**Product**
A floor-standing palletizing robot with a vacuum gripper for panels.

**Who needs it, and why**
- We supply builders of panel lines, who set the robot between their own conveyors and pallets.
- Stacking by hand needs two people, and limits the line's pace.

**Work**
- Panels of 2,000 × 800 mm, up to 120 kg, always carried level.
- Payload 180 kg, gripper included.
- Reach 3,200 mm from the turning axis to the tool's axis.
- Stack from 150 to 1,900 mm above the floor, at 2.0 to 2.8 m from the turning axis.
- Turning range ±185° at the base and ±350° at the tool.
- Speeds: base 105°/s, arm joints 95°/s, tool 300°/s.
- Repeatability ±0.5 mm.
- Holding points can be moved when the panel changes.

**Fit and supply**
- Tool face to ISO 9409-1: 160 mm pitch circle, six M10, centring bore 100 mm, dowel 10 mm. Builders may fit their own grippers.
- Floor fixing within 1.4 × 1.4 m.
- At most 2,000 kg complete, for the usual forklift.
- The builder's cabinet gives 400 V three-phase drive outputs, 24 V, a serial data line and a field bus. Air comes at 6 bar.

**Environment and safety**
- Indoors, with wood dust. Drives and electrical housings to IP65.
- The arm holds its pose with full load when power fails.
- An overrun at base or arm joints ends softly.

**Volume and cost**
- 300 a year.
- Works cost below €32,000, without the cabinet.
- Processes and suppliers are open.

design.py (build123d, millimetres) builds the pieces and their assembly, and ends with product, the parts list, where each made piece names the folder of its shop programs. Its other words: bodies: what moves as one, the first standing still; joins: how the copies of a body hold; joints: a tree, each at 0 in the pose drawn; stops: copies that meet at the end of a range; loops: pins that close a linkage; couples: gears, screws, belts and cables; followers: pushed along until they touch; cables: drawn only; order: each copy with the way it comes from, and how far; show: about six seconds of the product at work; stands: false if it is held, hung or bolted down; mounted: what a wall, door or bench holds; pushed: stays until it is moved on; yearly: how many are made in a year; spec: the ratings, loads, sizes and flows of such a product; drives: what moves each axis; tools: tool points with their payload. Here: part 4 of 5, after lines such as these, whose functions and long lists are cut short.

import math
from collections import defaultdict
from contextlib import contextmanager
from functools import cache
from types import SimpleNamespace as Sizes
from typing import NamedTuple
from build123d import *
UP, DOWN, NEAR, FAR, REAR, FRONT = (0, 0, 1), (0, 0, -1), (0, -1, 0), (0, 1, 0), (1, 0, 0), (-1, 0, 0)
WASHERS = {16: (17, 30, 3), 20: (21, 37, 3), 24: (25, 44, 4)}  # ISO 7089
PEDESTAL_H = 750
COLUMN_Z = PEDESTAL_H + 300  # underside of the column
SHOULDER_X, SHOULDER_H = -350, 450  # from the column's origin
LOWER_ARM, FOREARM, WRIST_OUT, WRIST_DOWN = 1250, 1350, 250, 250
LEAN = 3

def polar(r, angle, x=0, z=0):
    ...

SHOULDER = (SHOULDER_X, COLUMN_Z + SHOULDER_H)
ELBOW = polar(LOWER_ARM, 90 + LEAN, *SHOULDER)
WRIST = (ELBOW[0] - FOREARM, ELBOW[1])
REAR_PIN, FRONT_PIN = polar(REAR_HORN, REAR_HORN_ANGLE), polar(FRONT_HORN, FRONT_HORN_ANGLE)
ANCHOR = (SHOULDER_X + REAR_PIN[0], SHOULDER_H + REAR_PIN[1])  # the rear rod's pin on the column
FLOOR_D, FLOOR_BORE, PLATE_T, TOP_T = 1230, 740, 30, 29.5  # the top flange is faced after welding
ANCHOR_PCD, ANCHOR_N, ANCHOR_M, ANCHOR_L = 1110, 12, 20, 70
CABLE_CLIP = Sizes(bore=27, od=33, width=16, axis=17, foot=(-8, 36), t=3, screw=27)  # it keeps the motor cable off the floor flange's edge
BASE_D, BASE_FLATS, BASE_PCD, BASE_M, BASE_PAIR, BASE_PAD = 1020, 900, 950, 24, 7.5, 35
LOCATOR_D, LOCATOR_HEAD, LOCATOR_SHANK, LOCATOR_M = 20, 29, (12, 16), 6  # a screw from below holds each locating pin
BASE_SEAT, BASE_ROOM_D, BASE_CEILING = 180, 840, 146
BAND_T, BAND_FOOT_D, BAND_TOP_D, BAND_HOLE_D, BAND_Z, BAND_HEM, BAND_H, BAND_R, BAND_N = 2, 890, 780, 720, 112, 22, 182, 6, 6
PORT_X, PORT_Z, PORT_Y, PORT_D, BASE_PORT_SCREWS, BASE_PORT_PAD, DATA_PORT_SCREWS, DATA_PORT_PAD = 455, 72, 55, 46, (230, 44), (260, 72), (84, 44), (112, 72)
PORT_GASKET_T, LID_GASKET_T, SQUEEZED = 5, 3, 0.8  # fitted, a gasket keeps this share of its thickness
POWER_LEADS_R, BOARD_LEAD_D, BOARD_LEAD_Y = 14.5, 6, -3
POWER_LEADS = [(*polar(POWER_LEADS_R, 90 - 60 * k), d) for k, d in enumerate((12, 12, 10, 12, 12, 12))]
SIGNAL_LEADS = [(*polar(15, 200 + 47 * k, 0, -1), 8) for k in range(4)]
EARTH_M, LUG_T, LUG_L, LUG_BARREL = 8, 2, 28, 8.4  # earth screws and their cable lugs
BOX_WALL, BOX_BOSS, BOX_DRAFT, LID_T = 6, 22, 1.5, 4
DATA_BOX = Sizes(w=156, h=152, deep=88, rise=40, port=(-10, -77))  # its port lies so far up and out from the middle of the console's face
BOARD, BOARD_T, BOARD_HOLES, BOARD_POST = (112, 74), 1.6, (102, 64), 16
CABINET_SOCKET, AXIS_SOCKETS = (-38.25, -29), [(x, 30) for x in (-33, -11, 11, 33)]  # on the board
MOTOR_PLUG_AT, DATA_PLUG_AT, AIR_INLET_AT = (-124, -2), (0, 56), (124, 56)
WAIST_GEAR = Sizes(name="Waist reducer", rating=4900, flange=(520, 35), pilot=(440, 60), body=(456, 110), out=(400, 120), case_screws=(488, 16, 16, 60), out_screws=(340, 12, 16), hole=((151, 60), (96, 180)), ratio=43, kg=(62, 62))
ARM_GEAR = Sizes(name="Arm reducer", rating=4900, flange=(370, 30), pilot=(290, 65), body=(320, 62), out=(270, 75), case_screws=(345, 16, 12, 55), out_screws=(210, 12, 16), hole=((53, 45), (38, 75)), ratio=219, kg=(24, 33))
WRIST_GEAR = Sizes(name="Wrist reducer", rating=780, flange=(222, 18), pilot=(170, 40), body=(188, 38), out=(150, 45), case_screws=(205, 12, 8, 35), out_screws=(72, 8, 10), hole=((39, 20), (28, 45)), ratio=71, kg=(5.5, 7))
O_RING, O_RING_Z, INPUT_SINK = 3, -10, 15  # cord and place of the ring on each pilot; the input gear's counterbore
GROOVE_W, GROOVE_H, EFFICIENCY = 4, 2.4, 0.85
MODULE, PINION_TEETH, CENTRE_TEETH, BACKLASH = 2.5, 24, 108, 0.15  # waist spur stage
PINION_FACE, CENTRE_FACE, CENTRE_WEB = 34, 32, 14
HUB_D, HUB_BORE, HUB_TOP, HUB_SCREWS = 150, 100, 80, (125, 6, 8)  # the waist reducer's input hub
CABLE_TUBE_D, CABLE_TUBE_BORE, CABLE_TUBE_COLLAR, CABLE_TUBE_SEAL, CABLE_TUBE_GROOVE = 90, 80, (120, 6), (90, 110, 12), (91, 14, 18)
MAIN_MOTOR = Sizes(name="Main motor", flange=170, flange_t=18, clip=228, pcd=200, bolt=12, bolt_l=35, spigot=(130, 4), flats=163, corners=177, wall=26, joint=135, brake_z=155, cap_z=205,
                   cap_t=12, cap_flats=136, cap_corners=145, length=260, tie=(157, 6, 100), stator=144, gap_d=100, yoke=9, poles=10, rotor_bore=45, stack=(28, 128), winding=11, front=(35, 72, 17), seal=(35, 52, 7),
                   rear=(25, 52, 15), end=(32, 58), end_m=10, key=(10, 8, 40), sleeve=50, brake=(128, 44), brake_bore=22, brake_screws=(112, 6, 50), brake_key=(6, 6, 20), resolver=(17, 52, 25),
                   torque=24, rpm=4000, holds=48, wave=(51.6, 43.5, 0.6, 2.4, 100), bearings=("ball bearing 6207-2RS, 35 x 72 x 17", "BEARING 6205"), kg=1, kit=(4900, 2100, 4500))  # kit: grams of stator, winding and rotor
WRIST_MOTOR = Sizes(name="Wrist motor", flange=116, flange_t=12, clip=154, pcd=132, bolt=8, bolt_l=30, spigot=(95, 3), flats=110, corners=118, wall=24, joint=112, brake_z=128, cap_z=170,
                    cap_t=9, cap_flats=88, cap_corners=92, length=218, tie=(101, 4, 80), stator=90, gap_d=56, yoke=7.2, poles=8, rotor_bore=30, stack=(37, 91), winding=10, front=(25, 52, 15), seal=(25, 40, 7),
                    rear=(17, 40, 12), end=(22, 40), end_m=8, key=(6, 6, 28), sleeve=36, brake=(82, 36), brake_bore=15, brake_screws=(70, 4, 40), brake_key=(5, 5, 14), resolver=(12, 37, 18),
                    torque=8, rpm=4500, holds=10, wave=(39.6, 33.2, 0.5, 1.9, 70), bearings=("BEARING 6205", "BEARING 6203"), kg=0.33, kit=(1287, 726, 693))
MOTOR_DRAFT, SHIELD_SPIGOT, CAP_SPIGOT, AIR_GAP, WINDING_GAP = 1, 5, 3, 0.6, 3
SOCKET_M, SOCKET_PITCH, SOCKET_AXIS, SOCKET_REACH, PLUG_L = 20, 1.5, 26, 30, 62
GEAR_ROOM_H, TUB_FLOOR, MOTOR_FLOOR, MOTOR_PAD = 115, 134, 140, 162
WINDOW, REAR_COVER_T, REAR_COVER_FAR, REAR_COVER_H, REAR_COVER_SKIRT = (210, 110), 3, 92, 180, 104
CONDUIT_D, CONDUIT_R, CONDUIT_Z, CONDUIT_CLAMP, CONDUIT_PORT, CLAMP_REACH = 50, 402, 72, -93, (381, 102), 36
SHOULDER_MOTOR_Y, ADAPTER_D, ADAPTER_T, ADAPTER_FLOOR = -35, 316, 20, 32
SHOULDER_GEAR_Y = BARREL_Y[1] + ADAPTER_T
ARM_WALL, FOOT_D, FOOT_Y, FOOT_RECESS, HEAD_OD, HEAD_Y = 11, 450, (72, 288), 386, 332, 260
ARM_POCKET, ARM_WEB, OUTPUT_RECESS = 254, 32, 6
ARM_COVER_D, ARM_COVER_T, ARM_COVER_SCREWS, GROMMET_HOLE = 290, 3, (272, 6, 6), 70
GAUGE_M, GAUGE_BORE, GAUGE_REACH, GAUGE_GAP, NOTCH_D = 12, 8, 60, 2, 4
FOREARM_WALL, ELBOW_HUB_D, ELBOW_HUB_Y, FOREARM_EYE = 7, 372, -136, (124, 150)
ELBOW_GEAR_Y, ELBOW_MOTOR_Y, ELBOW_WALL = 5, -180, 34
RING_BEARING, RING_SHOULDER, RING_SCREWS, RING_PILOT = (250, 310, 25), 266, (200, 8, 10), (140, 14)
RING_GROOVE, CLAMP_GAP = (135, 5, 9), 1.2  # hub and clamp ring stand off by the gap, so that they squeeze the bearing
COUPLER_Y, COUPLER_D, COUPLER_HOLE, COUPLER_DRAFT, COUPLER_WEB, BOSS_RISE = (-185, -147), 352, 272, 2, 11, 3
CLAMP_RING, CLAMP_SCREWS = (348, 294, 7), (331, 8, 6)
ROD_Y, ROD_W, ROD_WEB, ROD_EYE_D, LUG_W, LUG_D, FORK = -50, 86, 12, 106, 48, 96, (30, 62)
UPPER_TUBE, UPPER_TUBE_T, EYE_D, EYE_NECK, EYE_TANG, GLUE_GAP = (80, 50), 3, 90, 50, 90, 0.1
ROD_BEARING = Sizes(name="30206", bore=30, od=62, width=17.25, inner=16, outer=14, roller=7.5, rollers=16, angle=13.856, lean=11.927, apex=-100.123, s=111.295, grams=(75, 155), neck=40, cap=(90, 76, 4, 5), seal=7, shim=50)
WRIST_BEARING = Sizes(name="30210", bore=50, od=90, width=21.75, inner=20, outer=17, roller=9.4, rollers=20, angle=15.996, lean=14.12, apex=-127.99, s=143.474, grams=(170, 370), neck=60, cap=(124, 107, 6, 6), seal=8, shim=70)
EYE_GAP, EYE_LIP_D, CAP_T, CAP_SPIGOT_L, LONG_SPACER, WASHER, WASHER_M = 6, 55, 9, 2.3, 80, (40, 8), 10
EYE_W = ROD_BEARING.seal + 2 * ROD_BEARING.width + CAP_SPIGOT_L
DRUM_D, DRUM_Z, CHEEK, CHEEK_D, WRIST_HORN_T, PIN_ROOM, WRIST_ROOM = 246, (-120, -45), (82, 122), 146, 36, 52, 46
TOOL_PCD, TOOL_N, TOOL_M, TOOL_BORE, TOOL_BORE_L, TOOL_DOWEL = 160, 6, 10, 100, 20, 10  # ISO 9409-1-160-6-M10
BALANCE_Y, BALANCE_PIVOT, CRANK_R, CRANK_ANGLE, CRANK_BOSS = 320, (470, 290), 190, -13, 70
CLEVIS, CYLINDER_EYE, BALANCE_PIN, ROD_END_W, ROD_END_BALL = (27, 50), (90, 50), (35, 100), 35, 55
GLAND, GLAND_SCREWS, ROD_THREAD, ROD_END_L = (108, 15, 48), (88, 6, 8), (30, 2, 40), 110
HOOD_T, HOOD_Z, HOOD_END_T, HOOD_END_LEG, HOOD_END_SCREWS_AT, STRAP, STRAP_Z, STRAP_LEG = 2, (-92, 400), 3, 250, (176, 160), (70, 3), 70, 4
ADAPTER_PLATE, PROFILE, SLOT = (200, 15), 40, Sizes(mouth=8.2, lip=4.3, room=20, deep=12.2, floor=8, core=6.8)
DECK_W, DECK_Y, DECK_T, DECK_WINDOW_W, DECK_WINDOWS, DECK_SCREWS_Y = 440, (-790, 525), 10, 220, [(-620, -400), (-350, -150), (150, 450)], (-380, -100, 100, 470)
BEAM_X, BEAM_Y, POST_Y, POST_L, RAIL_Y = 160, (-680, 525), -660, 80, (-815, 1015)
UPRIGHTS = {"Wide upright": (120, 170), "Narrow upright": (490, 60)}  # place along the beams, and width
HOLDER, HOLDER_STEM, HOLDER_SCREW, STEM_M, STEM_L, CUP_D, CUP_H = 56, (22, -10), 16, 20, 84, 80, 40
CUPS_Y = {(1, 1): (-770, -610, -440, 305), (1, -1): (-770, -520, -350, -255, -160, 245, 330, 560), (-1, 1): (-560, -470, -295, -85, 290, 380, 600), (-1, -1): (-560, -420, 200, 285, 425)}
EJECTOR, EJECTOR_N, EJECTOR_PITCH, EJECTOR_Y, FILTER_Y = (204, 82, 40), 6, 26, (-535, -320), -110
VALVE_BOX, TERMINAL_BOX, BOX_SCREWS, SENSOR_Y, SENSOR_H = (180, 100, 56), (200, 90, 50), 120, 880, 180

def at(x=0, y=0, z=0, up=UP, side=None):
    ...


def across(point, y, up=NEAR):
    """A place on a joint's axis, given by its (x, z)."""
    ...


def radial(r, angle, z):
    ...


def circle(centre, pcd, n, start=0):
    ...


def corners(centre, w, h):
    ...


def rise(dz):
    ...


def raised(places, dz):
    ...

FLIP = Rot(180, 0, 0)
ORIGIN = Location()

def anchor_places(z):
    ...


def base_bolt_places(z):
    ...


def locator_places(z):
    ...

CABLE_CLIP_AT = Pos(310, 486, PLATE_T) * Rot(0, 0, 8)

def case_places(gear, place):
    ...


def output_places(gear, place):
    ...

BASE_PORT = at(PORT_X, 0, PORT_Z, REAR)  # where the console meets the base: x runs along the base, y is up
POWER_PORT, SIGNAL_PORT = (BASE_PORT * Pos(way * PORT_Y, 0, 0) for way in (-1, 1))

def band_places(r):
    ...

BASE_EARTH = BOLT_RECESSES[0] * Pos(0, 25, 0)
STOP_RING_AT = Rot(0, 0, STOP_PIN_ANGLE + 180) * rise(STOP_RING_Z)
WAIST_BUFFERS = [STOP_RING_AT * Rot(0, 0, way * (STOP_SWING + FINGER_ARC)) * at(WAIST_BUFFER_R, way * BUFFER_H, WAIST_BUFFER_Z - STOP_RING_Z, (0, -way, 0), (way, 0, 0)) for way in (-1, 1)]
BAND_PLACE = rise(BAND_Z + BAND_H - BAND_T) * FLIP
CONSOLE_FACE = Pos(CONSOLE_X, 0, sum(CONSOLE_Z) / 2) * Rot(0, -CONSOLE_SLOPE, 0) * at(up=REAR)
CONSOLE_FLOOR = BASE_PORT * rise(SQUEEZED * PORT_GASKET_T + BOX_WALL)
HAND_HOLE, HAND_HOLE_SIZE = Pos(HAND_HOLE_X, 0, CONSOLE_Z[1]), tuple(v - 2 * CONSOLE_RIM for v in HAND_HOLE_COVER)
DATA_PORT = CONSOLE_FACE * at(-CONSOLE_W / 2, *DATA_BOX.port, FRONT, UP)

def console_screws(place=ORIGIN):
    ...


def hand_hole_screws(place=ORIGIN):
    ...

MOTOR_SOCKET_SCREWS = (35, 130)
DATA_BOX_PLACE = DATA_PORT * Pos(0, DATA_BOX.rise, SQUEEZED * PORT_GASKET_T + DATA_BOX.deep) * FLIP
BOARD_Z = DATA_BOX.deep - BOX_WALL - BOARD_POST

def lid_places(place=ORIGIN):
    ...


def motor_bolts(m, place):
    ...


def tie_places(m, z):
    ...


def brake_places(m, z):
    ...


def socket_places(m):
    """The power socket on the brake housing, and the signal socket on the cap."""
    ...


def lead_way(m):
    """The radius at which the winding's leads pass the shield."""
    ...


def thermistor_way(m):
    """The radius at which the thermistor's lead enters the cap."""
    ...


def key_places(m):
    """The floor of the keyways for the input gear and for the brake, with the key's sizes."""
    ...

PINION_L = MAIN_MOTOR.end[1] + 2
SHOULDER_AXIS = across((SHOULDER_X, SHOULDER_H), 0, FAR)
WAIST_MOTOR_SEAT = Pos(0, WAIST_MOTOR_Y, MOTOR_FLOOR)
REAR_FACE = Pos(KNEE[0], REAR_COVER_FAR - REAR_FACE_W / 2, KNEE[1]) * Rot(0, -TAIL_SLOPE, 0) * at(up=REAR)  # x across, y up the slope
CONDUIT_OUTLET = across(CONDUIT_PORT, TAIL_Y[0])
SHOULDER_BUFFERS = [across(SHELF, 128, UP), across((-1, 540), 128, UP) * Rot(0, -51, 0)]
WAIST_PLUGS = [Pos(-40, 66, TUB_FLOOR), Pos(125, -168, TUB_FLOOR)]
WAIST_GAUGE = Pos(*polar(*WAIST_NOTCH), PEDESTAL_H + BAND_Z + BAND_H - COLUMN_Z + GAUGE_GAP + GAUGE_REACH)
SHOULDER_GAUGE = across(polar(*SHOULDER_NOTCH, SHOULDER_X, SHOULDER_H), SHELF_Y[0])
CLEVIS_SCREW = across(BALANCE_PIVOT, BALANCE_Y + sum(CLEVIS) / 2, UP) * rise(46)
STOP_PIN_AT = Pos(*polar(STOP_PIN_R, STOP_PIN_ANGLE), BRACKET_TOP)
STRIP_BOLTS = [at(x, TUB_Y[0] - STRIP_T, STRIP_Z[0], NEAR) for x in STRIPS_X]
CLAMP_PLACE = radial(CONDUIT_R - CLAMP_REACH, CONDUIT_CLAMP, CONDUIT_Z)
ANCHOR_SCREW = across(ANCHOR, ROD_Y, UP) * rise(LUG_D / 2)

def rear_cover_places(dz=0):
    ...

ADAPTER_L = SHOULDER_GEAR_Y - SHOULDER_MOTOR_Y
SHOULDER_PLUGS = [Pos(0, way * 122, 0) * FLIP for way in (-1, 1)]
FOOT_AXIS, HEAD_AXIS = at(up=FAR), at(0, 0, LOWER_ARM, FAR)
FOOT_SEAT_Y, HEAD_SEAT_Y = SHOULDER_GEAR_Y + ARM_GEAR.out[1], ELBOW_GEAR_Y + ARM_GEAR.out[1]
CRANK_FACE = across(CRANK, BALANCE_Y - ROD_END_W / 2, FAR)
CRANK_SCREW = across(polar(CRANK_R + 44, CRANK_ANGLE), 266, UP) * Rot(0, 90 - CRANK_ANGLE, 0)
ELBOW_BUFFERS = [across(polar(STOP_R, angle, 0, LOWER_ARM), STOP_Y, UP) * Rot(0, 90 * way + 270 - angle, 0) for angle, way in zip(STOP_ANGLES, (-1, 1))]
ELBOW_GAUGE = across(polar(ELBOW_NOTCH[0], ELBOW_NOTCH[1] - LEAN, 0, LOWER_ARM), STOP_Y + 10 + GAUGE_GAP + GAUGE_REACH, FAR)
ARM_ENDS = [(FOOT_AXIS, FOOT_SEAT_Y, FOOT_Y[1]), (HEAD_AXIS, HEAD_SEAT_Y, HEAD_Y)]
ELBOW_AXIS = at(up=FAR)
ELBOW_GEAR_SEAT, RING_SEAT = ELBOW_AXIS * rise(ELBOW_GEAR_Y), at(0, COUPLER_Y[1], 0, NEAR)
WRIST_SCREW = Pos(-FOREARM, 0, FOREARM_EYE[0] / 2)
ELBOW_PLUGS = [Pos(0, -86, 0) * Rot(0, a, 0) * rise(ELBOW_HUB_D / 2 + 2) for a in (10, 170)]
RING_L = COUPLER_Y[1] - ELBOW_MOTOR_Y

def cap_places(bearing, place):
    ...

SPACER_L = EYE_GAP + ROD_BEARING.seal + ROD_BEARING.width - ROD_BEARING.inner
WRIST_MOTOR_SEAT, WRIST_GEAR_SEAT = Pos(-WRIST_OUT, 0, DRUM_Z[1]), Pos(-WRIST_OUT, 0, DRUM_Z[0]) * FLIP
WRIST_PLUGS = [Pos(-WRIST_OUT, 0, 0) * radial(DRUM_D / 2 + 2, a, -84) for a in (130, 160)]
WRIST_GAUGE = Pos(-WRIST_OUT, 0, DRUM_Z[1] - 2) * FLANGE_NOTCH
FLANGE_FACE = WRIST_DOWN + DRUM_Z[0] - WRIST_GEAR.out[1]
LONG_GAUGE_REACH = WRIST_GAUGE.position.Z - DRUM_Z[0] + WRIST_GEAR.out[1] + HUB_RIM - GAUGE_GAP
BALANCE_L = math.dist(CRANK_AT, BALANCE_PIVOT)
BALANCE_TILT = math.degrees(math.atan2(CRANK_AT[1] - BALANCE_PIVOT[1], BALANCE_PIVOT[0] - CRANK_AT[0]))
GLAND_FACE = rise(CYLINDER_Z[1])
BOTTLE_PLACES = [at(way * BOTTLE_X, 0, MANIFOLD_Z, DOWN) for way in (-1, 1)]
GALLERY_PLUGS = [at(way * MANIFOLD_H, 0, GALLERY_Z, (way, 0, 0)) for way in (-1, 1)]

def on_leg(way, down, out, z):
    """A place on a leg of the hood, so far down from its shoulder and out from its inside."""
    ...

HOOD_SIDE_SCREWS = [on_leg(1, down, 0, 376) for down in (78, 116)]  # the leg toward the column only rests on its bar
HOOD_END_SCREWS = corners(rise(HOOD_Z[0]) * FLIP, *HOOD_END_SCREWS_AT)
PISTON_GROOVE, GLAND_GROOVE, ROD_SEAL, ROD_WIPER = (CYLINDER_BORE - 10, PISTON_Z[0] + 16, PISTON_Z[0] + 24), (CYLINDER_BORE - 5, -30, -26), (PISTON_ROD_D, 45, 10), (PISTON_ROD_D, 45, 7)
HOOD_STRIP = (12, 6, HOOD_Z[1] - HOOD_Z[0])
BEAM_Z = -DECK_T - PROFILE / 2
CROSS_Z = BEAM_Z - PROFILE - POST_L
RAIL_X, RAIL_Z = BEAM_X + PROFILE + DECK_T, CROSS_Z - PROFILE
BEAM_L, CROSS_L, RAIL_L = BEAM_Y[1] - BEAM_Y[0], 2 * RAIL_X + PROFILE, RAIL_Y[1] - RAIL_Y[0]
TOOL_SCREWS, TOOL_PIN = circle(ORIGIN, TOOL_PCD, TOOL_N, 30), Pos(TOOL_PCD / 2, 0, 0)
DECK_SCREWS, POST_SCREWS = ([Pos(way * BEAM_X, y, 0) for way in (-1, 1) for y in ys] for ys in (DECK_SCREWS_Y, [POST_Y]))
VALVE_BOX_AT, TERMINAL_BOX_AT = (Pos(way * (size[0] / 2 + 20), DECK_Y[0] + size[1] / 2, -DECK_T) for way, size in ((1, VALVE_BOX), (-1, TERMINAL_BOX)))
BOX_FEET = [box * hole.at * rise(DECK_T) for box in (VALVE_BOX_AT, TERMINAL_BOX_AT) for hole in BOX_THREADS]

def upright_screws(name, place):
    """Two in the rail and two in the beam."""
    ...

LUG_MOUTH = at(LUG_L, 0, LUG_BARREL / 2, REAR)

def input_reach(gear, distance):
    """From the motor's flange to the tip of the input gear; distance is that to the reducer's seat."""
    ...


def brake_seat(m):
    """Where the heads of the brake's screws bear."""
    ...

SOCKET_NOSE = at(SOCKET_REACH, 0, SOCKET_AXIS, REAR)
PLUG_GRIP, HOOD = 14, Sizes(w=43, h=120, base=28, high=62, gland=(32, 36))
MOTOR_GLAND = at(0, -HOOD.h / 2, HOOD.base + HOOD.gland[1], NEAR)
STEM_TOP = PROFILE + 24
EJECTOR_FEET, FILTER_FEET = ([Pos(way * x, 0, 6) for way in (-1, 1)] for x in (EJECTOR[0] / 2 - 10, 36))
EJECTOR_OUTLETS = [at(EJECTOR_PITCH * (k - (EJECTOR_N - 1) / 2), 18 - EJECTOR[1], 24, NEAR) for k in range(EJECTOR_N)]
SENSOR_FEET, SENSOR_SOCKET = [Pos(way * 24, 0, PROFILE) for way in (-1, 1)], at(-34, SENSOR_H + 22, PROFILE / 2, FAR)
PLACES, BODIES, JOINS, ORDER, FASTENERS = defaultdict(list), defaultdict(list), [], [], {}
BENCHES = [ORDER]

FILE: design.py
BASE, COLUMN = rise(PEDESTAL_H), rise(COLUMN_Z)
ARM = Pos(SHOULDER[0], 0, SHOULDER[1]) * Rot(0, -LEAN, 0)
ROD = COLUMN * Pos(ANCHOR[0], 0, ANCHOR[1]) * Rot(0, -LEAN, 0)
ELBOW_AT, WRIST_AT = Pos(ELBOW[0], 0, ELBOW[1]), Pos(WRIST[0], 0, WRIST[1])
GRIPPER = WRIST_AT * Pos(-WRIST_OUT, 0, -WRIST_DOWN)
BALANCE = COLUMN * Pos(BALANCE_PIVOT[0], BALANCE_Y, BALANCE_PIVOT[1]) * Rot(0, BALANCE_TILT - 90, 0)


def spot(place):
    return [round(v, 3) for v in place.position]


def heading(place):
    return [round(v, 5) for v in place.z_axis.direction]


def within(frame, places):
    return [frame * p for p in places]


def stand(name, body, *places):
    """Adds copies of a piece to a body, and gives their names."""
    names = [f"{name}-{len(PLACES[name]) + k + 1}" for k in range(len(places))]
    PLACES[name] += places
    BODIES[body] += names
    return names


def put(names, way, travel, aside=None):
    BENCHES[-1].append({"put": names, "path": [[travel * v for v in way], aside]} if aside else {"put": names, "from": list(way), "travel": travel})


def fit(name, body, places, travel=60, way=None, aside=None, **joined):
    """Stands copies and puts them in, each along its own z unless a way is given; press=..., glue=... name what they are joined to."""
    places = places if isinstance(places, list) else [places]
    names, steps = stand(name, body, *places), defaultdict(list)
    for copy, place in zip(names, places):
        steps[tuple(way or heading(place))].append(copy)
        JOINS.extend([copy, other, kind] for kind, other in joined.items())
    for direction, together in steps.items():
        put(together, direction, travel, aside)
    return names[0]


@contextmanager
def bench(name, way, travel):
    """What is fitted inside is built aside, and goes on as one. Gives the bench's steps."""
    BENCHES.append([])
    yield BENCHES[-1]
    steps = BENCHES.pop()
    BENCHES[-1].append({"group": name, "steps": steps})
    put([f"@{name}"], way, travel)


def screws(m, length, body, places, kind="Cap screw", travel=0, aside=None):
    """Screws and set screws are fitted with thread locker."""
    standard = {"Flange screw": "socket head flange screw", "Cap screw": "ISO4762", "Countersunk screw": "ISO10642", "Button screw": "ISO7380", "Set screw": "ISO4026", "Hexagon bolt": "ISO4017"}[kind]
    FASTENERS[f"{kind} M{m}x{length}"] = f"{standard} M{m}x{length}"
    fit(f"{kind} M{m}x{length}", body, places, travel or length + 20, aside=aside)


def bearing(name, place, inner, outer, way, travel=60):
    """inner and outer: the body and the copy that each ring is pressed to."""
    rings = stand(f"{name} inner ring", inner[0], place) + stand(f"{name} outer ring", outer[0], place)
    JOINS.extend([ring, seat[1], "press"] for ring, seat in zip(rings, (inner, outer)) if seat[1])
    put(rings, way, travel)
    return rings


def ball_bearing_name(sizes):
    return f"Bearing 62{sizes[0] // 5:02}"


def connector(body, place):
    fit("Angled socket", body, place, 30)
    fit("Round plug", body, place * SOCKET_NOSE, 25)


def motor(axis, m, place, body, turns=(0, 0)):
    """Builds a motor; turns swivels its two sockets. The joints of its housing take a flange sealant. Gives its stator and rotor, and the ends of its plugs."""
    n, turning, rear, front = m.name, f"{axis} rotor", heading(place), heading(place * FLIP)
    housing = fit(f"{n} housing", body, place)
    stator, winding = stand(f"{n} stator", body, place) + stand(f"{n} winding", body, place)
    put([stator, winding], rear, m.joint)
    JOINS.append([stator, housing, "glue"])  # bonded: a press fit would let go when the housing is hot
    with bench(f"{axis} rotor shaft", rear, m.length):
        shaft = fit(f"{n} shaft", turning, place)
        rotor = fit(f"{n} rotor", turning, place, m.length, glue=shaft)
        bearing(ball_bearing_name(m.front), place * rise(m.wall - m.front[2]), (turning, shaft), (body, housing), front, 100)
    bearing(ball_bearing_name(m.rear), place * rise(m.joint - SHIELD_SPIGOT), (turning, shaft), (body, None), rear, 130)  # slides in the shield as the motor warms
    fit(f"{n} wave washer", body, place * rise(m.joint - SHIELD_SPIGOT + m.rear[2]), 130)
    fit(f"{n} shield", body, place, 130)
    (drive_key, _), (brake_key, _) = key_places(m)
    fit(f"{n} brake key", turning, place * brake_key, 8)
    brake = stand(f"{n} brake", body, place) + stand(f"{n} brake disc", turning, place)
    put(brake, rear, 100)
    JOINS.append([brake[1], shaft, "glue"])
    screws(*m.brake_screws[1:], body, within(place, brake_places(m, brake_seat(m))))
    step = place * rise(m.cap_z + m.cap_t)
    resolver = stand(f"{n} resolver stator", body, step) + stand(f"{n} resolver rotor", turning, step)
    put(resolver, rear, 40)
    JOINS.extend([[resolver[0], fit(f"{n} cap", body, place, 70), "glue"], [resolver[1], shaft, "glue"]])
    screws(*m.tie[1:], body, within(place, tie_places(m, m.cap_z + m.cap_t)))
    fit(f"{n} seal", body, place * rise(m.wall - m.front[2] - 1) * FLIP, 80, press=housing)
    fit(f"{n} O-ring", body, place * rise(GROOVE_H / 2), 20, front)
    fit(f"{n} key", turning, place * drive_key, 12)
    sockets = [place * p * Rot(0, 0, turn) for p, turn in zip(socket_places(m), turns)]
    for socket in sockets:
        connector(body, socket)
    return Sizes(m=m, place=place, body=body, by=[stator, rotor], plugs=[socket * SOCKET_NOSE * rise(PLUG_L - PLUG_GRIP) for socket in sockets])


def geared_motor(axis, m, place, body, gear, distance):
    """A motor with the reducer's input gear on its shaft, bolted on."""
    reach = input_reach(gear, distance)
    with bench(f"{axis} motor", heading(place), reach + 150):
        drive = motor(axis, m, place, body)
        fit(f"{axis.capitalize()} input gear", f"{axis} rotor", place, 80, heading(place * FLIP))
        screws(m.end_m, 10 * round((reach - INPUT_SINK - m.end[1] + 2.2 * m.end_m) / 10), f"{axis} rotor", [place * rise(INPUT_SINK - reach) * FLIP])
    screws(m.bolt, m.bolt_l, body, motor_bolts(m, place * rise(m.flange_t)))
    return drive


def reducer(gear, place, body, output_place, output_body, *more):
    put(stand(f"{gear.name} case", body, place) + stand(f"{gear.name} output", output_body, output_place) + list(more), heading(place), 100)
    fit(f"{gear.name} O-ring", body, place * rise(O_RING_Z), gear.pilot[1], heading(place * FLIP))


def case_screws(gear, place, body, extra=0):
    screws(gear.case_screws[2], gear.case_screws[3] + extra, body, case_places(gear, place * rise(gear.flange[1])))


def bearing_cap_on(name, b, place, body):
    fit(f"Shim {b.od}", body, place * rise(-CAP_SPIGOT_L), 30)
    fit(name, body, place, 30)
    screws(b.cap[3], 20, body, cap_places(b, place * rise(CAP_T)), "Countersunk screw")


def fork_pivot(b, middle, half, fork, pin, seal, cap):
    """Seals, bearings and caps in both cheeks of a fork; fork and pin are (body, copy)."""
    for side in (middle, middle * FLIP):
        back = half - CAP_SPIGOT_L
        fit(seal, fork[0], side * rise(back - b.width - b.seal - 4), 60, press=fork[1])
        bearing(f"Bearing {b.name}", side * rise(back) * FLIP, pin, fork, heading(side))
        bearing_cap_on(cap, b, side * rise(half), fork[0])


def eye_pivot(rod_bench, face, eye, pin, cap, extra=0):
    """Two taper rollers on a horn's pin, clamped by its washer and set by the eye's cap.
    Both are pressed into the eye on the rod's bench, where its back lies on a ring anvil; a mandrel keeps the cones in line until the pin pushes it out."""
    b, first = ROD_BEARING, EYE_GAP + ROD_BEARING.seal
    BENCHES.append(rod_bench)
    bearing(f"Bearing {b.name}", face * rise(first), pin, eye, heading(face), 60 + extra)
    if extra:
        fit("Long spacer", pin[0], face * rise(first + b.width), 120)
    bearing(f"Bearing {b.name}", face * rise(first + 2 * b.width + extra) * FLIP, pin, eye, heading(face))
    BENCHES.pop()
    end = face * rise(SPACER_L + 2 * b.inner + extra)
    fit("End washer", pin[0], end, 30)
    screws(WASHER_M, 30, pin[0], [end * rise(WASHER[1])], "Countersunk screw")
    bearing_cap_on(cap, b, face * rise(EYE_GAP + EYE_W + extra), eye[0])


def earth_screw(place, length, travel):
    fit("Cable lug", "base", place, travel)
    screws(EARTH_M, length, "base", [place * rise(LUG_T)], travel=travel)
    return place * LUG_MOUTH


def gasket(name, face, t):
    """Drawn at its free thickness, in the middle of its narrower gap."""
    fit(name, "base", face * rise((SQUEEZED - 1) * t / 2))


def set_screw(body, place, wall):
    screws(10, 20, body, [place * rise(20 - wall)], "Set screw", wall + 10)


# Pedestal
with bench("pedestal", UP, 100):
    fit("Floor flange", "base", ORIGIN)
    fit("Pedestal tube", "base", rise(PLATE_T), weld="Floor flange-1")
    fit("Top flange", "base", rise(PEDESTAL_H - TOP_T), weld="Pedestal tube-1")
fit("Anchor stud", "base", anchor_places(ANCHOR_L), 90)  # bonded 170 deep into the floor, and drawn from there up
fit("Washer M20", "base", anchor_places(PLATE_T))
fit("Nut M20", "base", anchor_places(PLATE_T + WASHERS[ANCHOR_M][2]))
fit("Cable clip", "base", CABLE_CLIP_AT)
screws(8, 16, "base", [CABLE_CLIP_AT * Pos(CABLE_CLIP.screw, 0, CABLE_CLIP.t)])
for name, place in zip(("Round locating pin", "Flat locating pin"), locator_places(PEDESTAL_H)[::2]):
    fit(name, "base", place)
    screws(LOCATOR_M, 25, "base", [place * rise(-TOP_T) * FLIP])

# Waist: the column lies on its side while reducer and base are bolted on from below
WAIST_SEAT, CENTRE_GEAR_AT = COLUMN * FLIP, COLUMN * rise(HUB_TOP) * Rot(0, 0, 180 / CENTRE_TEETH)
with bench("waist", UP, 150):
    fit("Column", "column", COLUMN)
    fit("Stop pin", "column", COLUMN * STOP_PIN_AT, 250, press="Column-1")
    fit("Cable tube seal", "column", COLUMN * rise(GEAR_ROOM_H + CABLE_TUBE_SEAL[2]) * FLIP, 150, press="Column-1")
    with bench("waist reducer", DOWN, 150):
        reducer(WAIST_GEAR, WAIST_SEAT, "column", WAIST_SEAT, "base", *stand("Waist input hub", "centre gear", CENTRE_GEAR_AT))
        fit("Centre gear", "centre gear", CENTRE_GEAR_AT)
        screws(HUB_SCREWS[2], 30, "centre gear", circle(CENTRE_GEAR_AT * rise(CENTRE_WEB), *HUB_SCREWS[:2]))
    case_screws(WAIST_GEAR, WAIST_SEAT, "column")
    with bench("base", DOWN, 300):
        fit("Base frame", "base", BASE)
        fit("Cable tube", "base", BASE * rise(BASE_SEAT - CABLE_TUBE_COLLAR[1]))
        fit("Cable tube O-ring", "base", BASE * rise(BASE_SEAT - CABLE_TUBE_COLLAR[1] + sum(CABLE_TUBE_GROOVE[1:]) / 2), 280)
        fit("Buffer", "base", within(BASE, WAIST_BUFFERS), 30)
        fit("Trailing stop", "trailing stop", BASE * STOP_RING_AT, 280)
        fit("Guard band", "base", BASE * BAND_PLACE, 200, UP)
        screws(5, 12, "base", within(BASE, band_places(BAND_FOOT_D / 2 + BAND_T)), "Button screw")
    screws(WAIST_GEAR.out_screws[2], 60, "base", output_places(WAIST_GEAR, BASE * rise(BASE_CEILING) * FLIP))
for k in range(4):
    above, below = base_bolt_places(PEDESTAL_H + BASE_PAD)[k::4], [p * FLIP for p in base_bolt_places(PEDESTAL_H - TOP_T)[k::4]]
    outward = [*map(round, polar(400, 45 + 90 * k)), 0]
    fit("Washer M24", "base", above, 10, aside=outward)
    screws(BASE_M, 100, "base", raised(above, WASHERS[BASE_M][2]), "Hexagon bolt", 105, outward)
    fit("Washer M24", "base", below, 40, aside=outward)
    fit("Nut M24", "base", raised(below, WASHERS[BASE_M][2]), 40, aside=outward)
OUTER_EARTH = earth_screw(BASE * BASE_EARTH, 16, 40)
fit("Screw plug", "column", within(COLUMN, WAIST_PLUGS), 30)  # oil is filled and drawn off from above
WAIST_MOTOR_AT = COLUMN * WAIST_MOTOR_SEAT

with bench("waist motor", UP, 450):
    WAIST_DRIVE = motor("waist", MAIN_MOTOR, WAIST_MOTOR_AT * Rot(0, 0, 180), "column")
    fit("Waist pinion", "waist rotor", WAIST_DRIVE.place, 80, DOWN)
    fit("End washer", "waist rotor", WAIST_MOTOR_AT * rise(-PINION_L) * FLIP)
    screws(WASHER_M, 30, "waist rotor", [WAIST_MOTOR_AT * rise(-PINION_L - WASHER[1]) * FLIP], "Countersunk screw")
screws(MAIN_MOTOR.bolt, 30, "column", motor_bolts(MAIN_MOTOR, WAIST_MOTOR_AT * rise(MAIN_MOTOR.flange_t)))


# Console and data box
def lid_on(name, gasket_name, face, places):
    """Gives the lid's outer face."""
    gasket(gasket_name, face, LID_GASKET_T)
    fit(name, "base", face * rise(SQUEEZED * LID_GASKET_T))
    screws(6, 16, "base", places(outer := face * rise(SQUEEZED * LID_GASKET_T + LID_T)), "Button screw")
    return outer


gasket("Motor port gasket", BASE * BASE_PORT, PORT_GASKET_T)
fit("Motor junction housing", "base", BASE * CONSOLE_FACE, 120, REAR)
screws(6, 20, "base", corners(BASE * CONSOLE_FLOOR, *BASE_PORT_SCREWS), travel=190)
INNER_EARTH = earth_screw(BASE * CONSOLE_FLOOR * Rot(0, 0, 90), 25, 190)
gasket("Data port gasket", BASE * DATA_PORT, PORT_GASKET_T)
fit("Data junction housing", "base", BASE * DATA_BOX_PLACE, 120, NEAR)
screws(6, 20, "base", corners(BASE * DATA_PORT * rise(SQUEEZED * PORT_GASKET_T + BOX_WALL), *DATA_PORT_SCREWS), travel=DATA_BOX.deep + 20)
BOARD_AT = BASE * DATA_BOX_PLACE * rise(BOARD_Z) * FLIP
fit("Resolver board", "base", BOARD_AT, DATA_BOX.deep)
screws(3, 8, "base", corners(BOARD_AT * rise(BOARD_T), *BOARD_HOLES), travel=DATA_BOX.deep)
lid_on("Data junction lid", "Data lid gasket", BASE * DATA_BOX_PLACE * FLIP, lid_places)
lid_on("Hand-hole cover", "Hand-hole gasket", BASE * HAND_HOLE, hand_hole_screws)
PLUG_FACE = lid_on("Motor junction lid", "Motor lid gasket", BASE * CONSOLE_FACE, console_screws)
MOTOR_SOCKET, DATA_SOCKET, AIR_INLET = (PLUG_FACE * Pos(*p, 0) * Rot(0, 0, turn) for p, turn in ((MOTOR_PLUG_AT, 0), (DATA_PLUG_AT, -90), (AIR_INLET_AT, -90)))
fit("Motor socket", "base", MOTOR_SOCKET)
screws(4, 10, "base", corners(MOTOR_SOCKET * rise(5), *MOTOR_SOCKET_SCREWS))
fit("Motor plug", "base", MOTOR_SOCKET)
fit("Air inlet", "base", AIR_INLET)
connector("base", DATA_SOCKET)

# Shoulder
SHOULDER_SEAT = COLUMN * SHOULDER_AXIS * rise(SHOULDER_GEAR_Y)
fit("Shoulder motor flange", "column", COLUMN * SHOULDER_AXIS * rise(SHOULDER_MOTOR_Y), 120)
with bench("shoulder reducer", FAR, 120):
    reducer(ARM_GEAR, SHOULDER_SEAT, "column", ARM * FOOT_AXIS * rise(SHOULDER_GEAR_Y), "lower arm")
case_screws(ARM_GEAR, SHOULDER_SEAT, "column", ADAPTER_T)
fit("Screw plug", "column", within(COLUMN * SHOULDER_AXIS * rise(SHOULDER_MOTOR_Y), SHOULDER_PLUGS), 30)
fit("Buffer", "column", within(COLUMN, SHOULDER_BUFFERS), 30)
fit("Lower arm", "lower arm", ARM, 150, FAR)
screws(ARM_GEAR.out_screws[2], 60, "lower arm", output_places(ARM_GEAR, ARM * FOOT_AXIS * rise(FOOT_SEAT_Y + ARM_WEB)), travel=200)
SHOULDER_DRIVE = geared_motor("shoulder", MAIN_MOTOR, at(SHOULDER[0], SHOULDER_MOTOR_Y, SHOULDER[1], NEAR), "column", ARM_GEAR, ADAPTER_L)

# Elbow
fit("Buffer", "lower arm", within(ARM, ELBOW_BUFFERS), 30)
with bench("forearm", NEAR, 150):
    fit("Forearm", "forearm", ELBOW_AT)
    with bench("elbow reducer", FAR, 150):
        reducer(ARM_GEAR, ELBOW_AT * ELBOW_GEAR_SEAT, "forearm", ARM * HEAD_AXIS * rise(ELBOW_GEAR_Y), "lower arm")
    case_screws(ARM_GEAR, ELBOW_AT * ELBOW_GEAR_SEAT, "forearm")
    fit("Screw plug", "forearm", within(ELBOW_AT, ELBOW_PLUGS), 30)
screws(ARM_GEAR.out_screws[2], 60, "lower arm", output_places(ARM_GEAR, ARM * HEAD_AXIS * rise(HEAD_SEAT_Y + ARM_WEB)), travel=230)
COUPLER_FACE, HUB_AT = ELBOW_AT * ELBOW_AXIS * rise(COUPLER_Y[1]), ELBOW_AT * ELBOW_AXIS * rise(ELBOW_MOTOR_Y)
HORN_FACES = [ELBOW_AT * across(FRONT_PIN, COUPLER_Y[0]), WRIST_AT * across(FRONT_PIN, COUPLER_Y[0])]
with bench("coupler", NEAR, 100):
    fit("Coupler", "coupler", ELBOW_AT)
    bearing("Ring bearing", COUPLER_FACE * rise(-RING_BEARING[2]), ("forearm", None), ("coupler", None), FAR)
    fit("Clamp ring", "coupler", COUPLER_FACE)
    screws(CLAMP_SCREWS[2], 20, "coupler", circle(COUPLER_FACE * rise(CLAMP_RING[2]), *CLAMP_SCREWS[:2], 22.5), "Countersunk screw")
    fit("Upper rod pin", "coupler", HORN_FACES[0], 110, FAR, press="Coupler-1")
with bench("coupler hub", NEAR, 80):
    fit("Coupler hub", "forearm", HUB_AT)
    fit("Hub O-ring", "forearm", HUB_AT * rise(RING_L + sum(RING_GROOVE[1:]) / 2), 30)
screws(RING_SCREWS[2], 55, "forearm", circle(HUB_AT * FLIP, *RING_SCREWS[:2], 22.5), "Countersunk screw")
ELBOW_DRIVE = geared_motor("elbow", MAIN_MOTOR, ELBOW_AT * at(0, ELBOW_MOTOR_Y, 0, NEAR, DOWN), "forearm", ARM_GEAR, ELBOW_GEAR_Y - ELBOW_MOTOR_Y)

# Rear rod
REAR_HORN_FACE, ANCHOR_AT = ROD * HEAD_AXIS * rise(COUPLER_Y[1]), ROD * at(0, ROD_Y, 0, FAR)
with bench("rear rod", REAR, 250) as rod_bench:
    fit("Rear rod", "rear rod", ROD)
    fit("Eye seal", "rear rod", REAR_HORN_FACE * rise(EYE_GAP), 30, NEAR, press="Rear rod-1")
    fit("Seal spacer", "coupler", REAR_HORN_FACE, 30, NEAR)
fit("Anchor pin", "column", ANCHOR_AT, 140, NEAR, press="Column-1")
set_screw("column", COLUMN * ANCHOR_SCREW, (LUG_D - ROD_BEARING.neck) / 2)
fork_pivot(ROD_BEARING, ANCHOR_AT, FORK[1], ("rear rod", "Rear rod-1"), ("column", "Anchor pin-1"), "Fork seal", "Rod bearing cap")
fit("Rear horn pin", "coupler", REAR_HORN_FACE, 190, NEAR, press="Coupler-1")  # a C-frame press bears on its head and, through the open eye, on the outer cone
eye_pivot(rod_bench, REAR_HORN_FACE, ("rear rod", "Rear rod-1"), ("coupler", "Rear horn pin-1"), "Rod bearing cap", LONG_SPACER)

# Wrist
OUTPUT_FACE = WRIST_AT * WRIST_GEAR_SEAT * rise(WRIST_GEAR.out[1])
with bench("wrist", FRONT, 300):
    fit("Wrist housing", "wrist", WRIST_AT)
    fit("Upper rod pin", "wrist", HORN_FACES[1], 150, FAR, press="Wrist housing-1")
    with bench("wrist reducer", DOWN, 100):
        reducer(WRIST_GEAR, WRIST_AT * WRIST_GEAR_SEAT, "wrist", WRIST_AT * WRIST_GEAR_SEAT, "flange")
    case_screws(WRIST_GEAR, WRIST_AT * WRIST_GEAR_SEAT, "wrist")
    fit("Output hub", "flange", OUTPUT_FACE)
    fit("Tool flange", "flange", OUTPUT_FACE)
    screws(WRIST_GEAR.out_screws[2], 80, "flange", output_places(WRIST_GEAR, OUTPUT_FACE * rise(FLANGE_FACE - TOOL_BORE_L)))
    fit("Screw plug", "wrist", within(WRIST_AT, WRIST_PLUGS), 30)
    fit("Long zeroing cartridge", "wrist", WRIST_AT * WRIST_GAUGE, LONG_GAUGE_REACH + 10)
    FLANGE_DRIVE = geared_motor("flange", WRIST_MOTOR, WRIST_AT * WRIST_MOTOR_SEAT * at(side=FAR), "wrist", WRIST_GEAR, DRUM_Z[1] - DRUM_Z[0])
fit("Wrist shaft", "forearm", WRIST_AT * at(up=FAR), 260, press="Forearm-1")
set_screw("forearm", ELBOW_AT * WRIST_SCREW, (FOREARM_EYE[0] - WRIST_BEARING.neck) / 2)
fork_pivot(WRIST_BEARING, WRIST_AT * at(up=FAR), CHEEK[1], ("wrist", "Wrist housing-1"), ("forearm", "Wrist shaft-1"), "Wrist seal", "Wrist bearing cap")

# Upper rod
for face, body in zip(HORN_FACES, ("coupler", "wrist")):
    fit("Seal spacer", body, face)
EYE_FACES = [HORN_FACES[0] * Rot(0, 0, 180), HORN_FACES[1]]
with bench("upper rod", NEAR, 80) as rod_bench:  # a stud in each pin's thread draws the cones on, both ends in step
    fit("Upper rod tube", "upper rod", HORN_FACES[1] * at(EYE_NECK, 0, EYE_GAP + EYE_W / 2, REAR))
    for face, way in zip(EYE_FACES, (REAR, FRONT)):
        eye = fit("Rod eye", "upper rod", face * rise(EYE_GAP), EYE_TANG + 20, way, glue="Upper rod tube-1")
        fit("Eye seal", "upper rod", face * rise(EYE_GAP), 30, FAR, press=eye)
for k, (face, body) in enumerate(zip(EYE_FACES, ("coupler", "wrist")), 1):
    eye_pivot(rod_bench, face, ("upper rod", f"Rod eye-{k}"), (body, f"Upper rod pin-{k}"), "Upper rod cap")

# Covers and fittings of column and lower arm
for axis, _, back in ARM_ENDS:
    with bench(f"arm cover {back}", FAR, 40):
        fit("Arm cover", "lower arm", ARM * axis * rise(back))
        fit("Grommet", "lower arm", ARM * axis * rise(back), 20)
    screws(ARM_COVER_SCREWS[2], 12, "lower arm", circle(ARM * axis * rise(back + ARM_COVER_T), *ARM_COVER_SCREWS[:2], 30), "Button screw")
fit("Rear cover", "column", COLUMN * REAR_FACE, 140, REAR)
fit("Grommet", "column", COLUMN * CONDUIT_OUTLET, 20)
screws(6, 12, "column", within(COLUMN, rear_cover_places(REAR_COVER_T)), "Button screw")
fit("Washer M16", "column", within(COLUMN, STRIP_BOLTS))
screws(16, 20, "column", raised(within(COLUMN, STRIP_BOLTS), WASHERS[16][2]), "Hexagon bolt")
fit("Conduit clamp", "column", COLUMN * CLAMP_PLACE)
fit("Zeroing cartridge", "column", within(COLUMN, [WAIST_GAUGE, SHOULDER_GAUGE]), GAUGE_REACH + 5)
fit("Zeroing cartridge", "lower arm", ARM * ELBOW_GAUGE, GAUGE_REACH + 5)

# Counterbalance: pinned on without pressure, then filled with oil through its coupling
ALONG, BACK, ABOVE = heading(BALANCE), heading(BALANCE * FLIP), heading(BALANCE * at(up=REAR))
ROD_EYE_AT = BALANCE * at(0, 0, BALANCE_L, FAR, DOWN)
with bench("counterbalance", ABOVE, 300):
    fit("Cylinder body", "cylinder", BALANCE)
    fit("Bush", "cylinder", BALANCE * at(up=FAR), press="Cylinder body-1")
    with bench("piston", ALONG, 350):
        fit("Piston rod", "piston", BALANCE)
        fit("Piston seal", "piston", BALANCE * rise(PISTON_GROOVE[2]) * FLIP, 40)
    with bench("gland", ALONG, 260):
        fit("Cylinder gland", "cylinder", BALANCE * GLAND_FACE)
        fit("Rod seal", "cylinder", BALANCE * GLAND_FACE * rise(-GLAND[2]), 20, BACK, press="Cylinder gland-1")
        fit("Rod wiper", "cylinder", BALANCE * GLAND_FACE * rise(GLAND[1]) * FLIP, 20, ALONG, press="Cylinder gland-1")
        fit("Gland O-ring", "cylinder", BALANCE * GLAND_FACE * rise(sum(GLAND_GROOVE[1:]) / 2), 30, BACK)
    screws(GLAND_SCREWS[2], 30, "cylinder", circle(BALANCE * GLAND_FACE * rise(GLAND[1]), *GLAND_SCREWS[:2]))
    put(stand("Rod end", "piston", ROD_EYE_AT) + stand("Rod end ball", "lower arm", ROD_EYE_AT), ALONG, 60)
    fit("Accumulator", "cylinder", within(BALANCE, BOTTLE_PLACES), 20)
    for name, place in zip(("Fill coupling", "Rupture plug"), GALLERY_PLUGS):
        fit(name, "cylinder", BALANCE * place, 30)
fit("Cylinder pin", "column", COLUMN * across(BALANCE_PIVOT, BALANCE_Y + CLEVIS[1], FAR), 120, press="Column-1")
set_screw("column", COLUMN * CLEVIS_SCREW, 46 - BALANCE_PIN[0] / 2)
JOINS.append([fit("Cylinder pin", "lower arm", ARM * CRANK_FACE * rise(ROD_END_W), 120, press="Lower arm-1"), "Rod end ball-1", "press"])
set_screw("lower arm", ARM * CRANK_SCREW, 44 - BALANCE_PIN[0] / 2)
with bench("hood", BACK, 560):
    fit("Hood", "cylinder", BALANCE)
    fit("Hood end", "cylinder", BALANCE * rise(HOOD_Z[0] - HOOD_END_T), 30, BACK, weld="Hood-1")
    fit("Hood strap", "cylinder", BALANCE * rise(STRAP_Z), 350, ALONG, weld="Hood-1")
    for way in (-1, 1):
        side = BALANCE * on_leg(way, STRAP_LEG + HOOD_STRIP[0] / 2, HOOD_T + HOOD_STRIP[1] / 2, HOOD_Z[0])
        fit("Hood strip", "cylinder", side * at(up=REAR), 30, heading(side), weld="Hood-1")
screws(6, 12, "cylinder", within(BALANCE, raised(HOOD_SIDE_SCREWS, HOOD_T) + raised(HOOD_END_SCREWS, HOOD_END_T)), "Button screw")


# Gripper
def slot_nuts(places, way, travel):
    """places lie on the profile's face, with x along its slot."""
    fit("Slot nut", "flange", within(GRIPPER, raised(places, -SLOT.lip)), travel, way)


def flank(x, way, y, z):
    """A place on the side of the profile at x, with y up."""
    return at(x + way * PROFILE / 2, y, z, (way, 0, 0), (0, way, 0))


CROSS_TOP, RAIL_TOP, ALONG_Y = CROSS_Z + PROFILE / 2, RAIL_Z + PROFILE / 2, Rot(0, 0, 90)
HOLDERS = [flank(rail * RAIL_X, way, y + way * HOLDER_STEM[1], RAIL_Z) * at(up=FRONT, side=UP) for (rail, way), row in CUPS_Y.items() for y in row]
HOLDER_FEET = [holder * at(0, 0, HOLDER_SCREW, REAR, DOWN) for holder in HOLDERS]
STEMS = [Pos((holder * Pos(HOLDER_STEM[0], -PROFILE / 2, HOLDER_STEM[1])).position) for holder in HOLDERS]
EJECTORS = [flank(way * BEAM_X, way, y, BEAM_Z) for way in (-1, 1) for y in EJECTOR_Y]
FILTER_AT, SENSOR_AT = flank(BEAM_X, 1, FILTER_Y, BEAM_Z), flank(RAIL_X, 1, SENSOR_Y, RAIL_Z)
UPRIGHTS_AT = [(name, flank(way * BEAM_X, way, y, (BEAM_Z + RAIL_Z) / 2)) for name, (y, _) in UPRIGHTS.items() for way in (-1, 1)]
ON_RAILS = [p * FLIP for name, place in UPRIGHTS_AT for p in upright_screws(name, place)[:2]]
ON_BEAMS = [p for name, place in UPRIGHTS_AT for p in upright_screws(name, place * rise(DECK_T))[2:]]
GEAR_FEET = [*(e * foot for e in EJECTORS for foot in EJECTOR_FEET), *within(FILTER_AT, FILTER_FEET)]
with bench("gripper", DOWN, 100):
    fit("Gripper rail", "flange", [GRIPPER * at(way * RAIL_X, sum(RAIL_Y) / 2, RAIL_Z, NEAR) for way in (-1, 1)], way=UP)
    slot_nuts([Pos(way * RAIL_X, POST_Y, RAIL_TOP) * ALONG_Y for way in (-1, 1)] + HOLDER_FEET + raised(ON_RAILS, -DECK_T) + raised(within(SENSOR_AT, SENSOR_FEET), -PROFILE), FAR, RAIL_L)
    for place in HOLDERS:
        fit("Cup holder", "flange", GRIPPER * place, 20, heading(place * at(up=REAR)))
    fit("Panel sensor", "flange", GRIPPER * SENSOR_AT)
    screws(8, 50, "flange", within(GRIPPER, raised(HOLDER_FEET, PROFILE) + within(SENSOR_AT, SENSOR_FEET)))
    fit("Gripper cross beam", "flange", GRIPPER * at(0, POST_Y, CROSS_Z, REAR), way=UP)
    slot_nuts(raised(POST_SCREWS, CROSS_TOP), REAR, CROSS_L)
    screws(8, 50, "flange", [GRIPPER * Pos(way * RAIL_X, POST_Y, CROSS_TOP) for way in (-1, 1)], "Flange screw")
    fit("Gripper post", "flange", within(GRIPPER, raised(POST_SCREWS, CROSS_TOP + POST_L / 2)))
    for name, place in UPRIGHTS_AT:
        fit(name, "flange", GRIPPER * place, way=UP)
    screws(8, 20, "flange", within(GRIPPER, ON_RAILS))
    with bench("gripper beams", UP, 60):
        fit("Gripper beam", "flange", [GRIPPER * at(way * BEAM_X, sum(BEAM_Y) / 2, BEAM_Z, NEAR) for way in (-1, 1)], way=UP)
        slot_nuts([p * rise(-DECK_T) * ALONG_Y for p in DECK_SCREWS] + raised(ON_BEAMS, -DECK_T) + raised(GEAR_FEET, -6), FAR, BEAM_L)
    screws(8, 20, "flange", within(GRIPPER, ON_BEAMS))
    fit("Ejector", "flange", within(GRIPPER, EJECTORS))
    fit("Air filter", "flange", GRIPPER * FILTER_AT)
    screws(8, 16, "flange", within(GRIPPER, GEAR_FEET), travel=70)
    fit("Gripper deck", "flange", GRIPPER * rise(-DECK_T))
    fit("Valve box", "flange", GRIPPER * VALVE_BOX_AT, 120, NEAR)
    fit("Terminal box", "flange", GRIPPER * TERMINAL_BOX_AT, 120, NEAR)
    screws(8, 20, "flange", within(GRIPPER, DECK_SCREWS + BOX_FEET))
    screws(8, 140, "flange", within(GRIPPER, POST_SCREWS), "Flange screw")
    with bench("gripper plate", DOWN, 300):
        fit("Gripper plate", "flange", GRIPPER * rise(-DECK_T))
        fit("Tool dowel", "flange", GRIPPER * TOOL_PIN * rise(-DECK_T - ADAPTER_PLATE[1]), press="Gripper plate-1")
    fit("Cup stem", "flange", within(GRIPPER, STEMS), STEM_TOP + 10, DOWN)
    fit("Suction cup", "flange", within(GRIPPER, raised(STEMS, -STEM_L - 6)), 30, DOWN)
screws(TOOL_M, 40, "flange", within(GRIPPER * rise(-DECK_T - ADAPTER_PLATE[1]), [p * FLIP for p in TOOL_SCREWS]))


# ---- Harness. A run lists its points by body; a point is (x, y, z), or a place whose z gives the cable's direction there.
def run(body, *points, frame=ORIGIN):
    return [(body, frame * p) if isinstance(p, Location) else (body, (frame * Pos(*p)).position) for p in points]


def laid(points):
    """Each point as body, position and direction; a free point lies on an arc through its neighbours."""
    spots = [p.position if isinstance(p, Location) else p for _, p in points]
    chords = [(b - a) / (b - a).length ** 2 for a, b in zip(spots, spots[1:])]
    return [(body, spots[k], p.z_axis.direction if isinstance(p, Location) else (chords[max(k - 1, 0)] + chords[min(k, len(chords) - 1)]).normalized()) for k, (body, p) in enumerate(points)]


def strand(points, r, angle):
    """One lead of a bundle, at r from its centre line."""
    points, out = laid(points), []
    side = Vector(FAR).cross(points[0][2]).rotate(Axis((0, 0, 0), points[0][2]), angle)
    for body, centre, way in points:
        side = (side - way * side.dot(way)).normalized()
        out.append((body, Plane(centre + side * r, z_dir=way).location))
    return out


def cable(d, finish, *runs):
    return {"d": d, "finish": finish, "through": [[body, [round(v, 1) for v in centre], [round(v, 3) for v in way]] for body, centre, way in laid([p for part in runs for p in part])]}


def into(body, plug):
    return run(body, plug * FLIP)


def round_waist(r, angle, dz=0):
    return *polar(r, angle), CONDUIT_Z + dz


WAIST_WAY = run("base", at(0, 0, 170), frame=BASE) + run("column", at(0, 0, 160), frame=COLUMN)
COLUMN_CONDUIT = run("column", CONDUIT_OUTLET * rise(-25), CONDUIT_OUTLET * rise(20), round_waist(492, -42, 16), round_waist(464, -54), round_waist(432, -70), radial(CONDUIT_R, CONDUIT_CLAMP, CONDUIT_Z) * at(up=FRONT), round_waist(412, -117),
                     round_waist(438, -143), round_waist(450, -168), (-455, 110, 72), (-445, 300, 92), (-415, 440, 165), (-382, 492, 285), (-358, 440, 402), at(SHOULDER_X, 315, SHOULDER_H, NEAR), at(SHOULDER_X, 285, SHOULDER_H, NEAR), frame=COLUMN)
ARM_WAY = WAIST_WAY + run("column", (40, -8, 228), (175, -20, 215), (310, -40, 190), (375, -120, 125), frame=COLUMN) + COLUMN_CONDUIT + run("lower arm", (0, 212, 80), at(10, 190, 300), at(15, 180, 760), frame=ARM)
ELBOW_CONDUIT = run("lower arm", HEAD_AXIS * rise(HEAD_Y), frame=ARM) + run("forearm", (-42, 376, 10), (-155, 402, 36), (-270, 310, 62), (-350, 140, 75), (-410, 20, 78), frame=ELBOW_AT)
WRIST_CONDUIT = run("forearm", (275, 30, 20), (205, 112, -20), (110, 178, -62), frame=WRIST_AT) + run("wrist", (-5, 205, -55), (-100, 155, 10), (-135, 40, 55), (-165, -100, 55), (-262, -182, 32), (-390, -160, 28), (-462, -40, 55),
                                                                                                      (-430, 100, 25), (-350, 185, -70), frame=WRIST_AT)
WRIST_WAY = run("lower arm", at(5, 165, 1130), (0, 190, 1228), frame=ARM) + ELBOW_CONDUIT + run("forearm", (-510, -42, 76), (-720, -35, 62), (-950, -15, 32), frame=ELBOW_AT)
POWER, SIGNAL, AIR, EARTH = "#1d1d1f rubber", "#2a2a2c rubber", "#cfccc2 plastic", "#55622a rubber"


def from_board(x, y, port_x, port_y):
    """From a socket of the resolver board, round its lower edge and out through the port."""
    return run("base", at(x, y, BOARD_T + 7), ((x + port_x) / 2, (y + port_y) / 2, min(40, 9 + math.dist((x, y), (port_x, port_y)) / 2)), at(port_x, port_y, 6, DOWN), at(port_x, port_y, -BOARD_POST - 28, DOWN), frame=BOARD_AT)


def into_base(port, x, y):
    """Through a hole of the console's gasket, and on under the base's deck."""
    across_it = port.position.Y + x
    return run("base", port * at(x, y, 25, DOWN), port * at(x, y, -50, DOWN), (280, 0.6 * across_it, PORT_Z - 17 + y), (130, 0.4 * across_it, PORT_Z - 32 + y), frame=BASE)

def power_lead(way, r, angle, slot):
    """From the motor socket; six lines lie side by side in the port."""
    x, y, _ = POWER_LEADS[slot]
    return run("base", MOTOR_SOCKET * at(0.7 * x, 2 * y, -14, DOWN)) + into_base(POWER_PORT, x, y) + strand(way, r, angle)


def signal_lead(way, r, angle, socket):
    """From its socket on the board, and across the console."""
    x, y, _ = SIGNAL_LEADS[socket]
    over = run("base", (535 + x, -70, 150 + y), (550 - x, 30, 125 + y), frame=BASE)
    return from_board(*AXIS_SOCKETS[socket], x, y - DATA_BOX.rise) + over + into_base(SIGNAL_PORT, x, y) + strand(way, r, angle)


def motor_leads(drive):
    """Inside a motor: winding and brake to the power socket, resolver and thermistor to the signal socket."""
    m, (power, signal) = drive.m, (p * rise(SOCKET_AXIS - 4) for p in socket_places(drive.m))
    straight = lambda x, end, dz: (at(x, 0, end.position.Z + dz, REAR), rise(dz) * end)
    winding = at(lead_way(m), -1, m.stack[1] + m.winding), at(lead_way(m), -1, m.brake_z), at(lead_way(m) + 22, 0, power.position.Z, REAR), power
    thermistor = (at(lead_way(m), 3.2, m.stack[1] + m.winding), at(lead_way(m), 3.2, m.brake_z), at(lead_way(m) - 2, 3.2, m.cap_z - 12), at(thermistor_way(m), 0, m.cap_z + m.cap_t), at(thermistor_way(m), 0, signal.position.Z - 8.2),
                  *straight(thermistor_way(m) + 6, signal, -2.2))
    return [cable(d, POWER, run(drive.body, *points, frame=drive.place)) for d, points in ((6, winding), (3, straight(m.brake[0] / 2 - 12, power, 4.7)), (3, straight(m.resolver[1] / 2, signal, 2.2)), (2, thermistor))]


def box_back(place, size, x, down):
    return place * at(x, size[1] / 2, -down, FAR)


def valve_port(x, down=40):
    return box_back(VALVE_BOX_AT, VALVE_BOX, x, down)


def terminal(x, down=36):
    return box_back(TERMINAL_BOX_AT, TERMINAL_BOX, x, down)


def ejector_lines(k, e):
    """The air pipe from the valve box, and the lead from the terminal box to the valves and vacuum switches; both come from between the beams."""
    way, y = math.copysign(1, e.position.X), e.position.Y
    return [cable(d, finish, run("flange", start, (way * 40 + 0.4 * start.position.X, (start.position.Y + y) / 2 - 20, z), e * Pos(way * along, -36, 0), frame=GRIPPER))
            for d, finish, start, along, z in ((10, AIR, valve_port(-76 + 16 * k), 20, -84), (5, SIGNAL, terminal(20 + 14 * k), -20, -62))]


def vacuum_hoses(rail):
    """From the outlets of a beam's two ejectors, along between the tiers, to the stems of the rail below."""
    outlets = sorted((e * outlet for e in EJECTORS if e.position.X * rail > 0 for outlet in EJECTOR_OUTLETS), key=lambda p: p.position.Y)
    stems = sorted((p.position for p in STEMS if p.position.X * rail > 0), key=lambda p: p.Y)
    for k, (outlet, (x, y, z)) in enumerate(zip(outlets, stems)):
        start, lane, high = outlet.position.Y, x - rail * (10 * (k % 3) + 44 * (abs(x) < RAIL_X)), z + STEM_TOP + 22 + 9 * (k % 2)
        way = math.copysign(1, y - start)
        between = [at(lane, along, high + lift, (0, way, 0)) for along, lift in ((start + way * 60, 0), (y - way * 50, 0.03 * abs(y - start)))] if abs(y - start) > 160 else []
        yield cable(8, SIGNAL, run("flange", outlet, *between, at(x, y, z + STEM_TOP, DOWN), frame=GRIPPER))


# The loop over the gripper pays out as its lines wind round the output hub.
TO_GRIPPER = WRIST_CONDUIT + run("flange", (-115, 300, 75), (-160, 440, 45), (-250, 450, 30), (-305, 260, 30), (-265, -40, 30), (-150, -215, 50), (-75, -330, 96), (-40, -430, 70), at(-30, -480, -DECK_T, DOWN), frame=GRIPPER)
FLOOR_LOOP = [(700, -75, 620), (660, 15, 400), (610, 45, 170), (480, 170, 70), (385, 300, 50), CABLE_CLIP_AT * at(0, 0, CABLE_CLIP.axis, FAR), (310, 600, 46), (370, 780, 17), (520, 860, 14), (700, 800, 14)]
# Supply rails, all from the cabinet, which holds the fuses, the four servo drives, the brake outputs and the two-channel stop circuit that cuts them:
#   400 V three-phase from the drives, 18 A (45 A at peak) to each main motor and 6 A (15 A) to the flange motor: motor cable, motor socket, one power lead a motor
#   24 V for the brakes, 1.1 A each and 0.5 A at the flange: in the same power leads, with each motor's earth core
#   earth: from the motor socket to its own screw through housing and base, and 16 mm2 from the cabinet to a second screw on the base
#   24 V, 0.5 A for the resolver board, with its RS-485 pair: data cable, data socket, a lead through the data port, board J1
#   7 V, 10 kHz from the board's J3 to J6: one signal lead a motor, to its resolver; its fourth pair brings the winding's thermistor to pins 7 and 8
#   24 V, 2 A and field bus for the gripper: motor socket, gripper lead, terminal box; from there a lead to the valve box, to each ejector and to the panel sensor
#   air at 6 bar, 440 l/min: inlet, air line of 9 bore, filter, valve box, ejectors; a vacuum hose from there to each of the 24 cups, which hold 4000 N
CABLES = [
    cable(26, POWER, run("base", MOTOR_SOCKET * MOTOR_GLAND * rise(HOOD.gland[0]), *FLOOR_LOOP)),
    cable(14, SIGNAL, run("base", DATA_SOCKET * SOCKET_NOSE * rise(PLUG_L - PLUG_GRIP), (668, -5, 700), (650, 30, 420), (640, 80, 130), (690, 230, 12), (800, 420, 8))),
    cable(12, SIGNAL, run("base", AIR_INLET * SOCKET_NOSE, (655, 105, 740), (630, 110, 400), (620, 220, 90), (690, 400, 7), (830, 520, 7))),
    cable(BOARD_LEAD_D, SIGNAL, from_board(*CABINET_SOCKET, 0, BOARD_LEAD_Y - DATA_BOX.rise), run("base", (515, -120, 150), (530, -40, 170), frame=BASE), run("base", DATA_SOCKET * rise(-12), DATA_SOCKET * rise(SOCKET_AXIS - 4))),
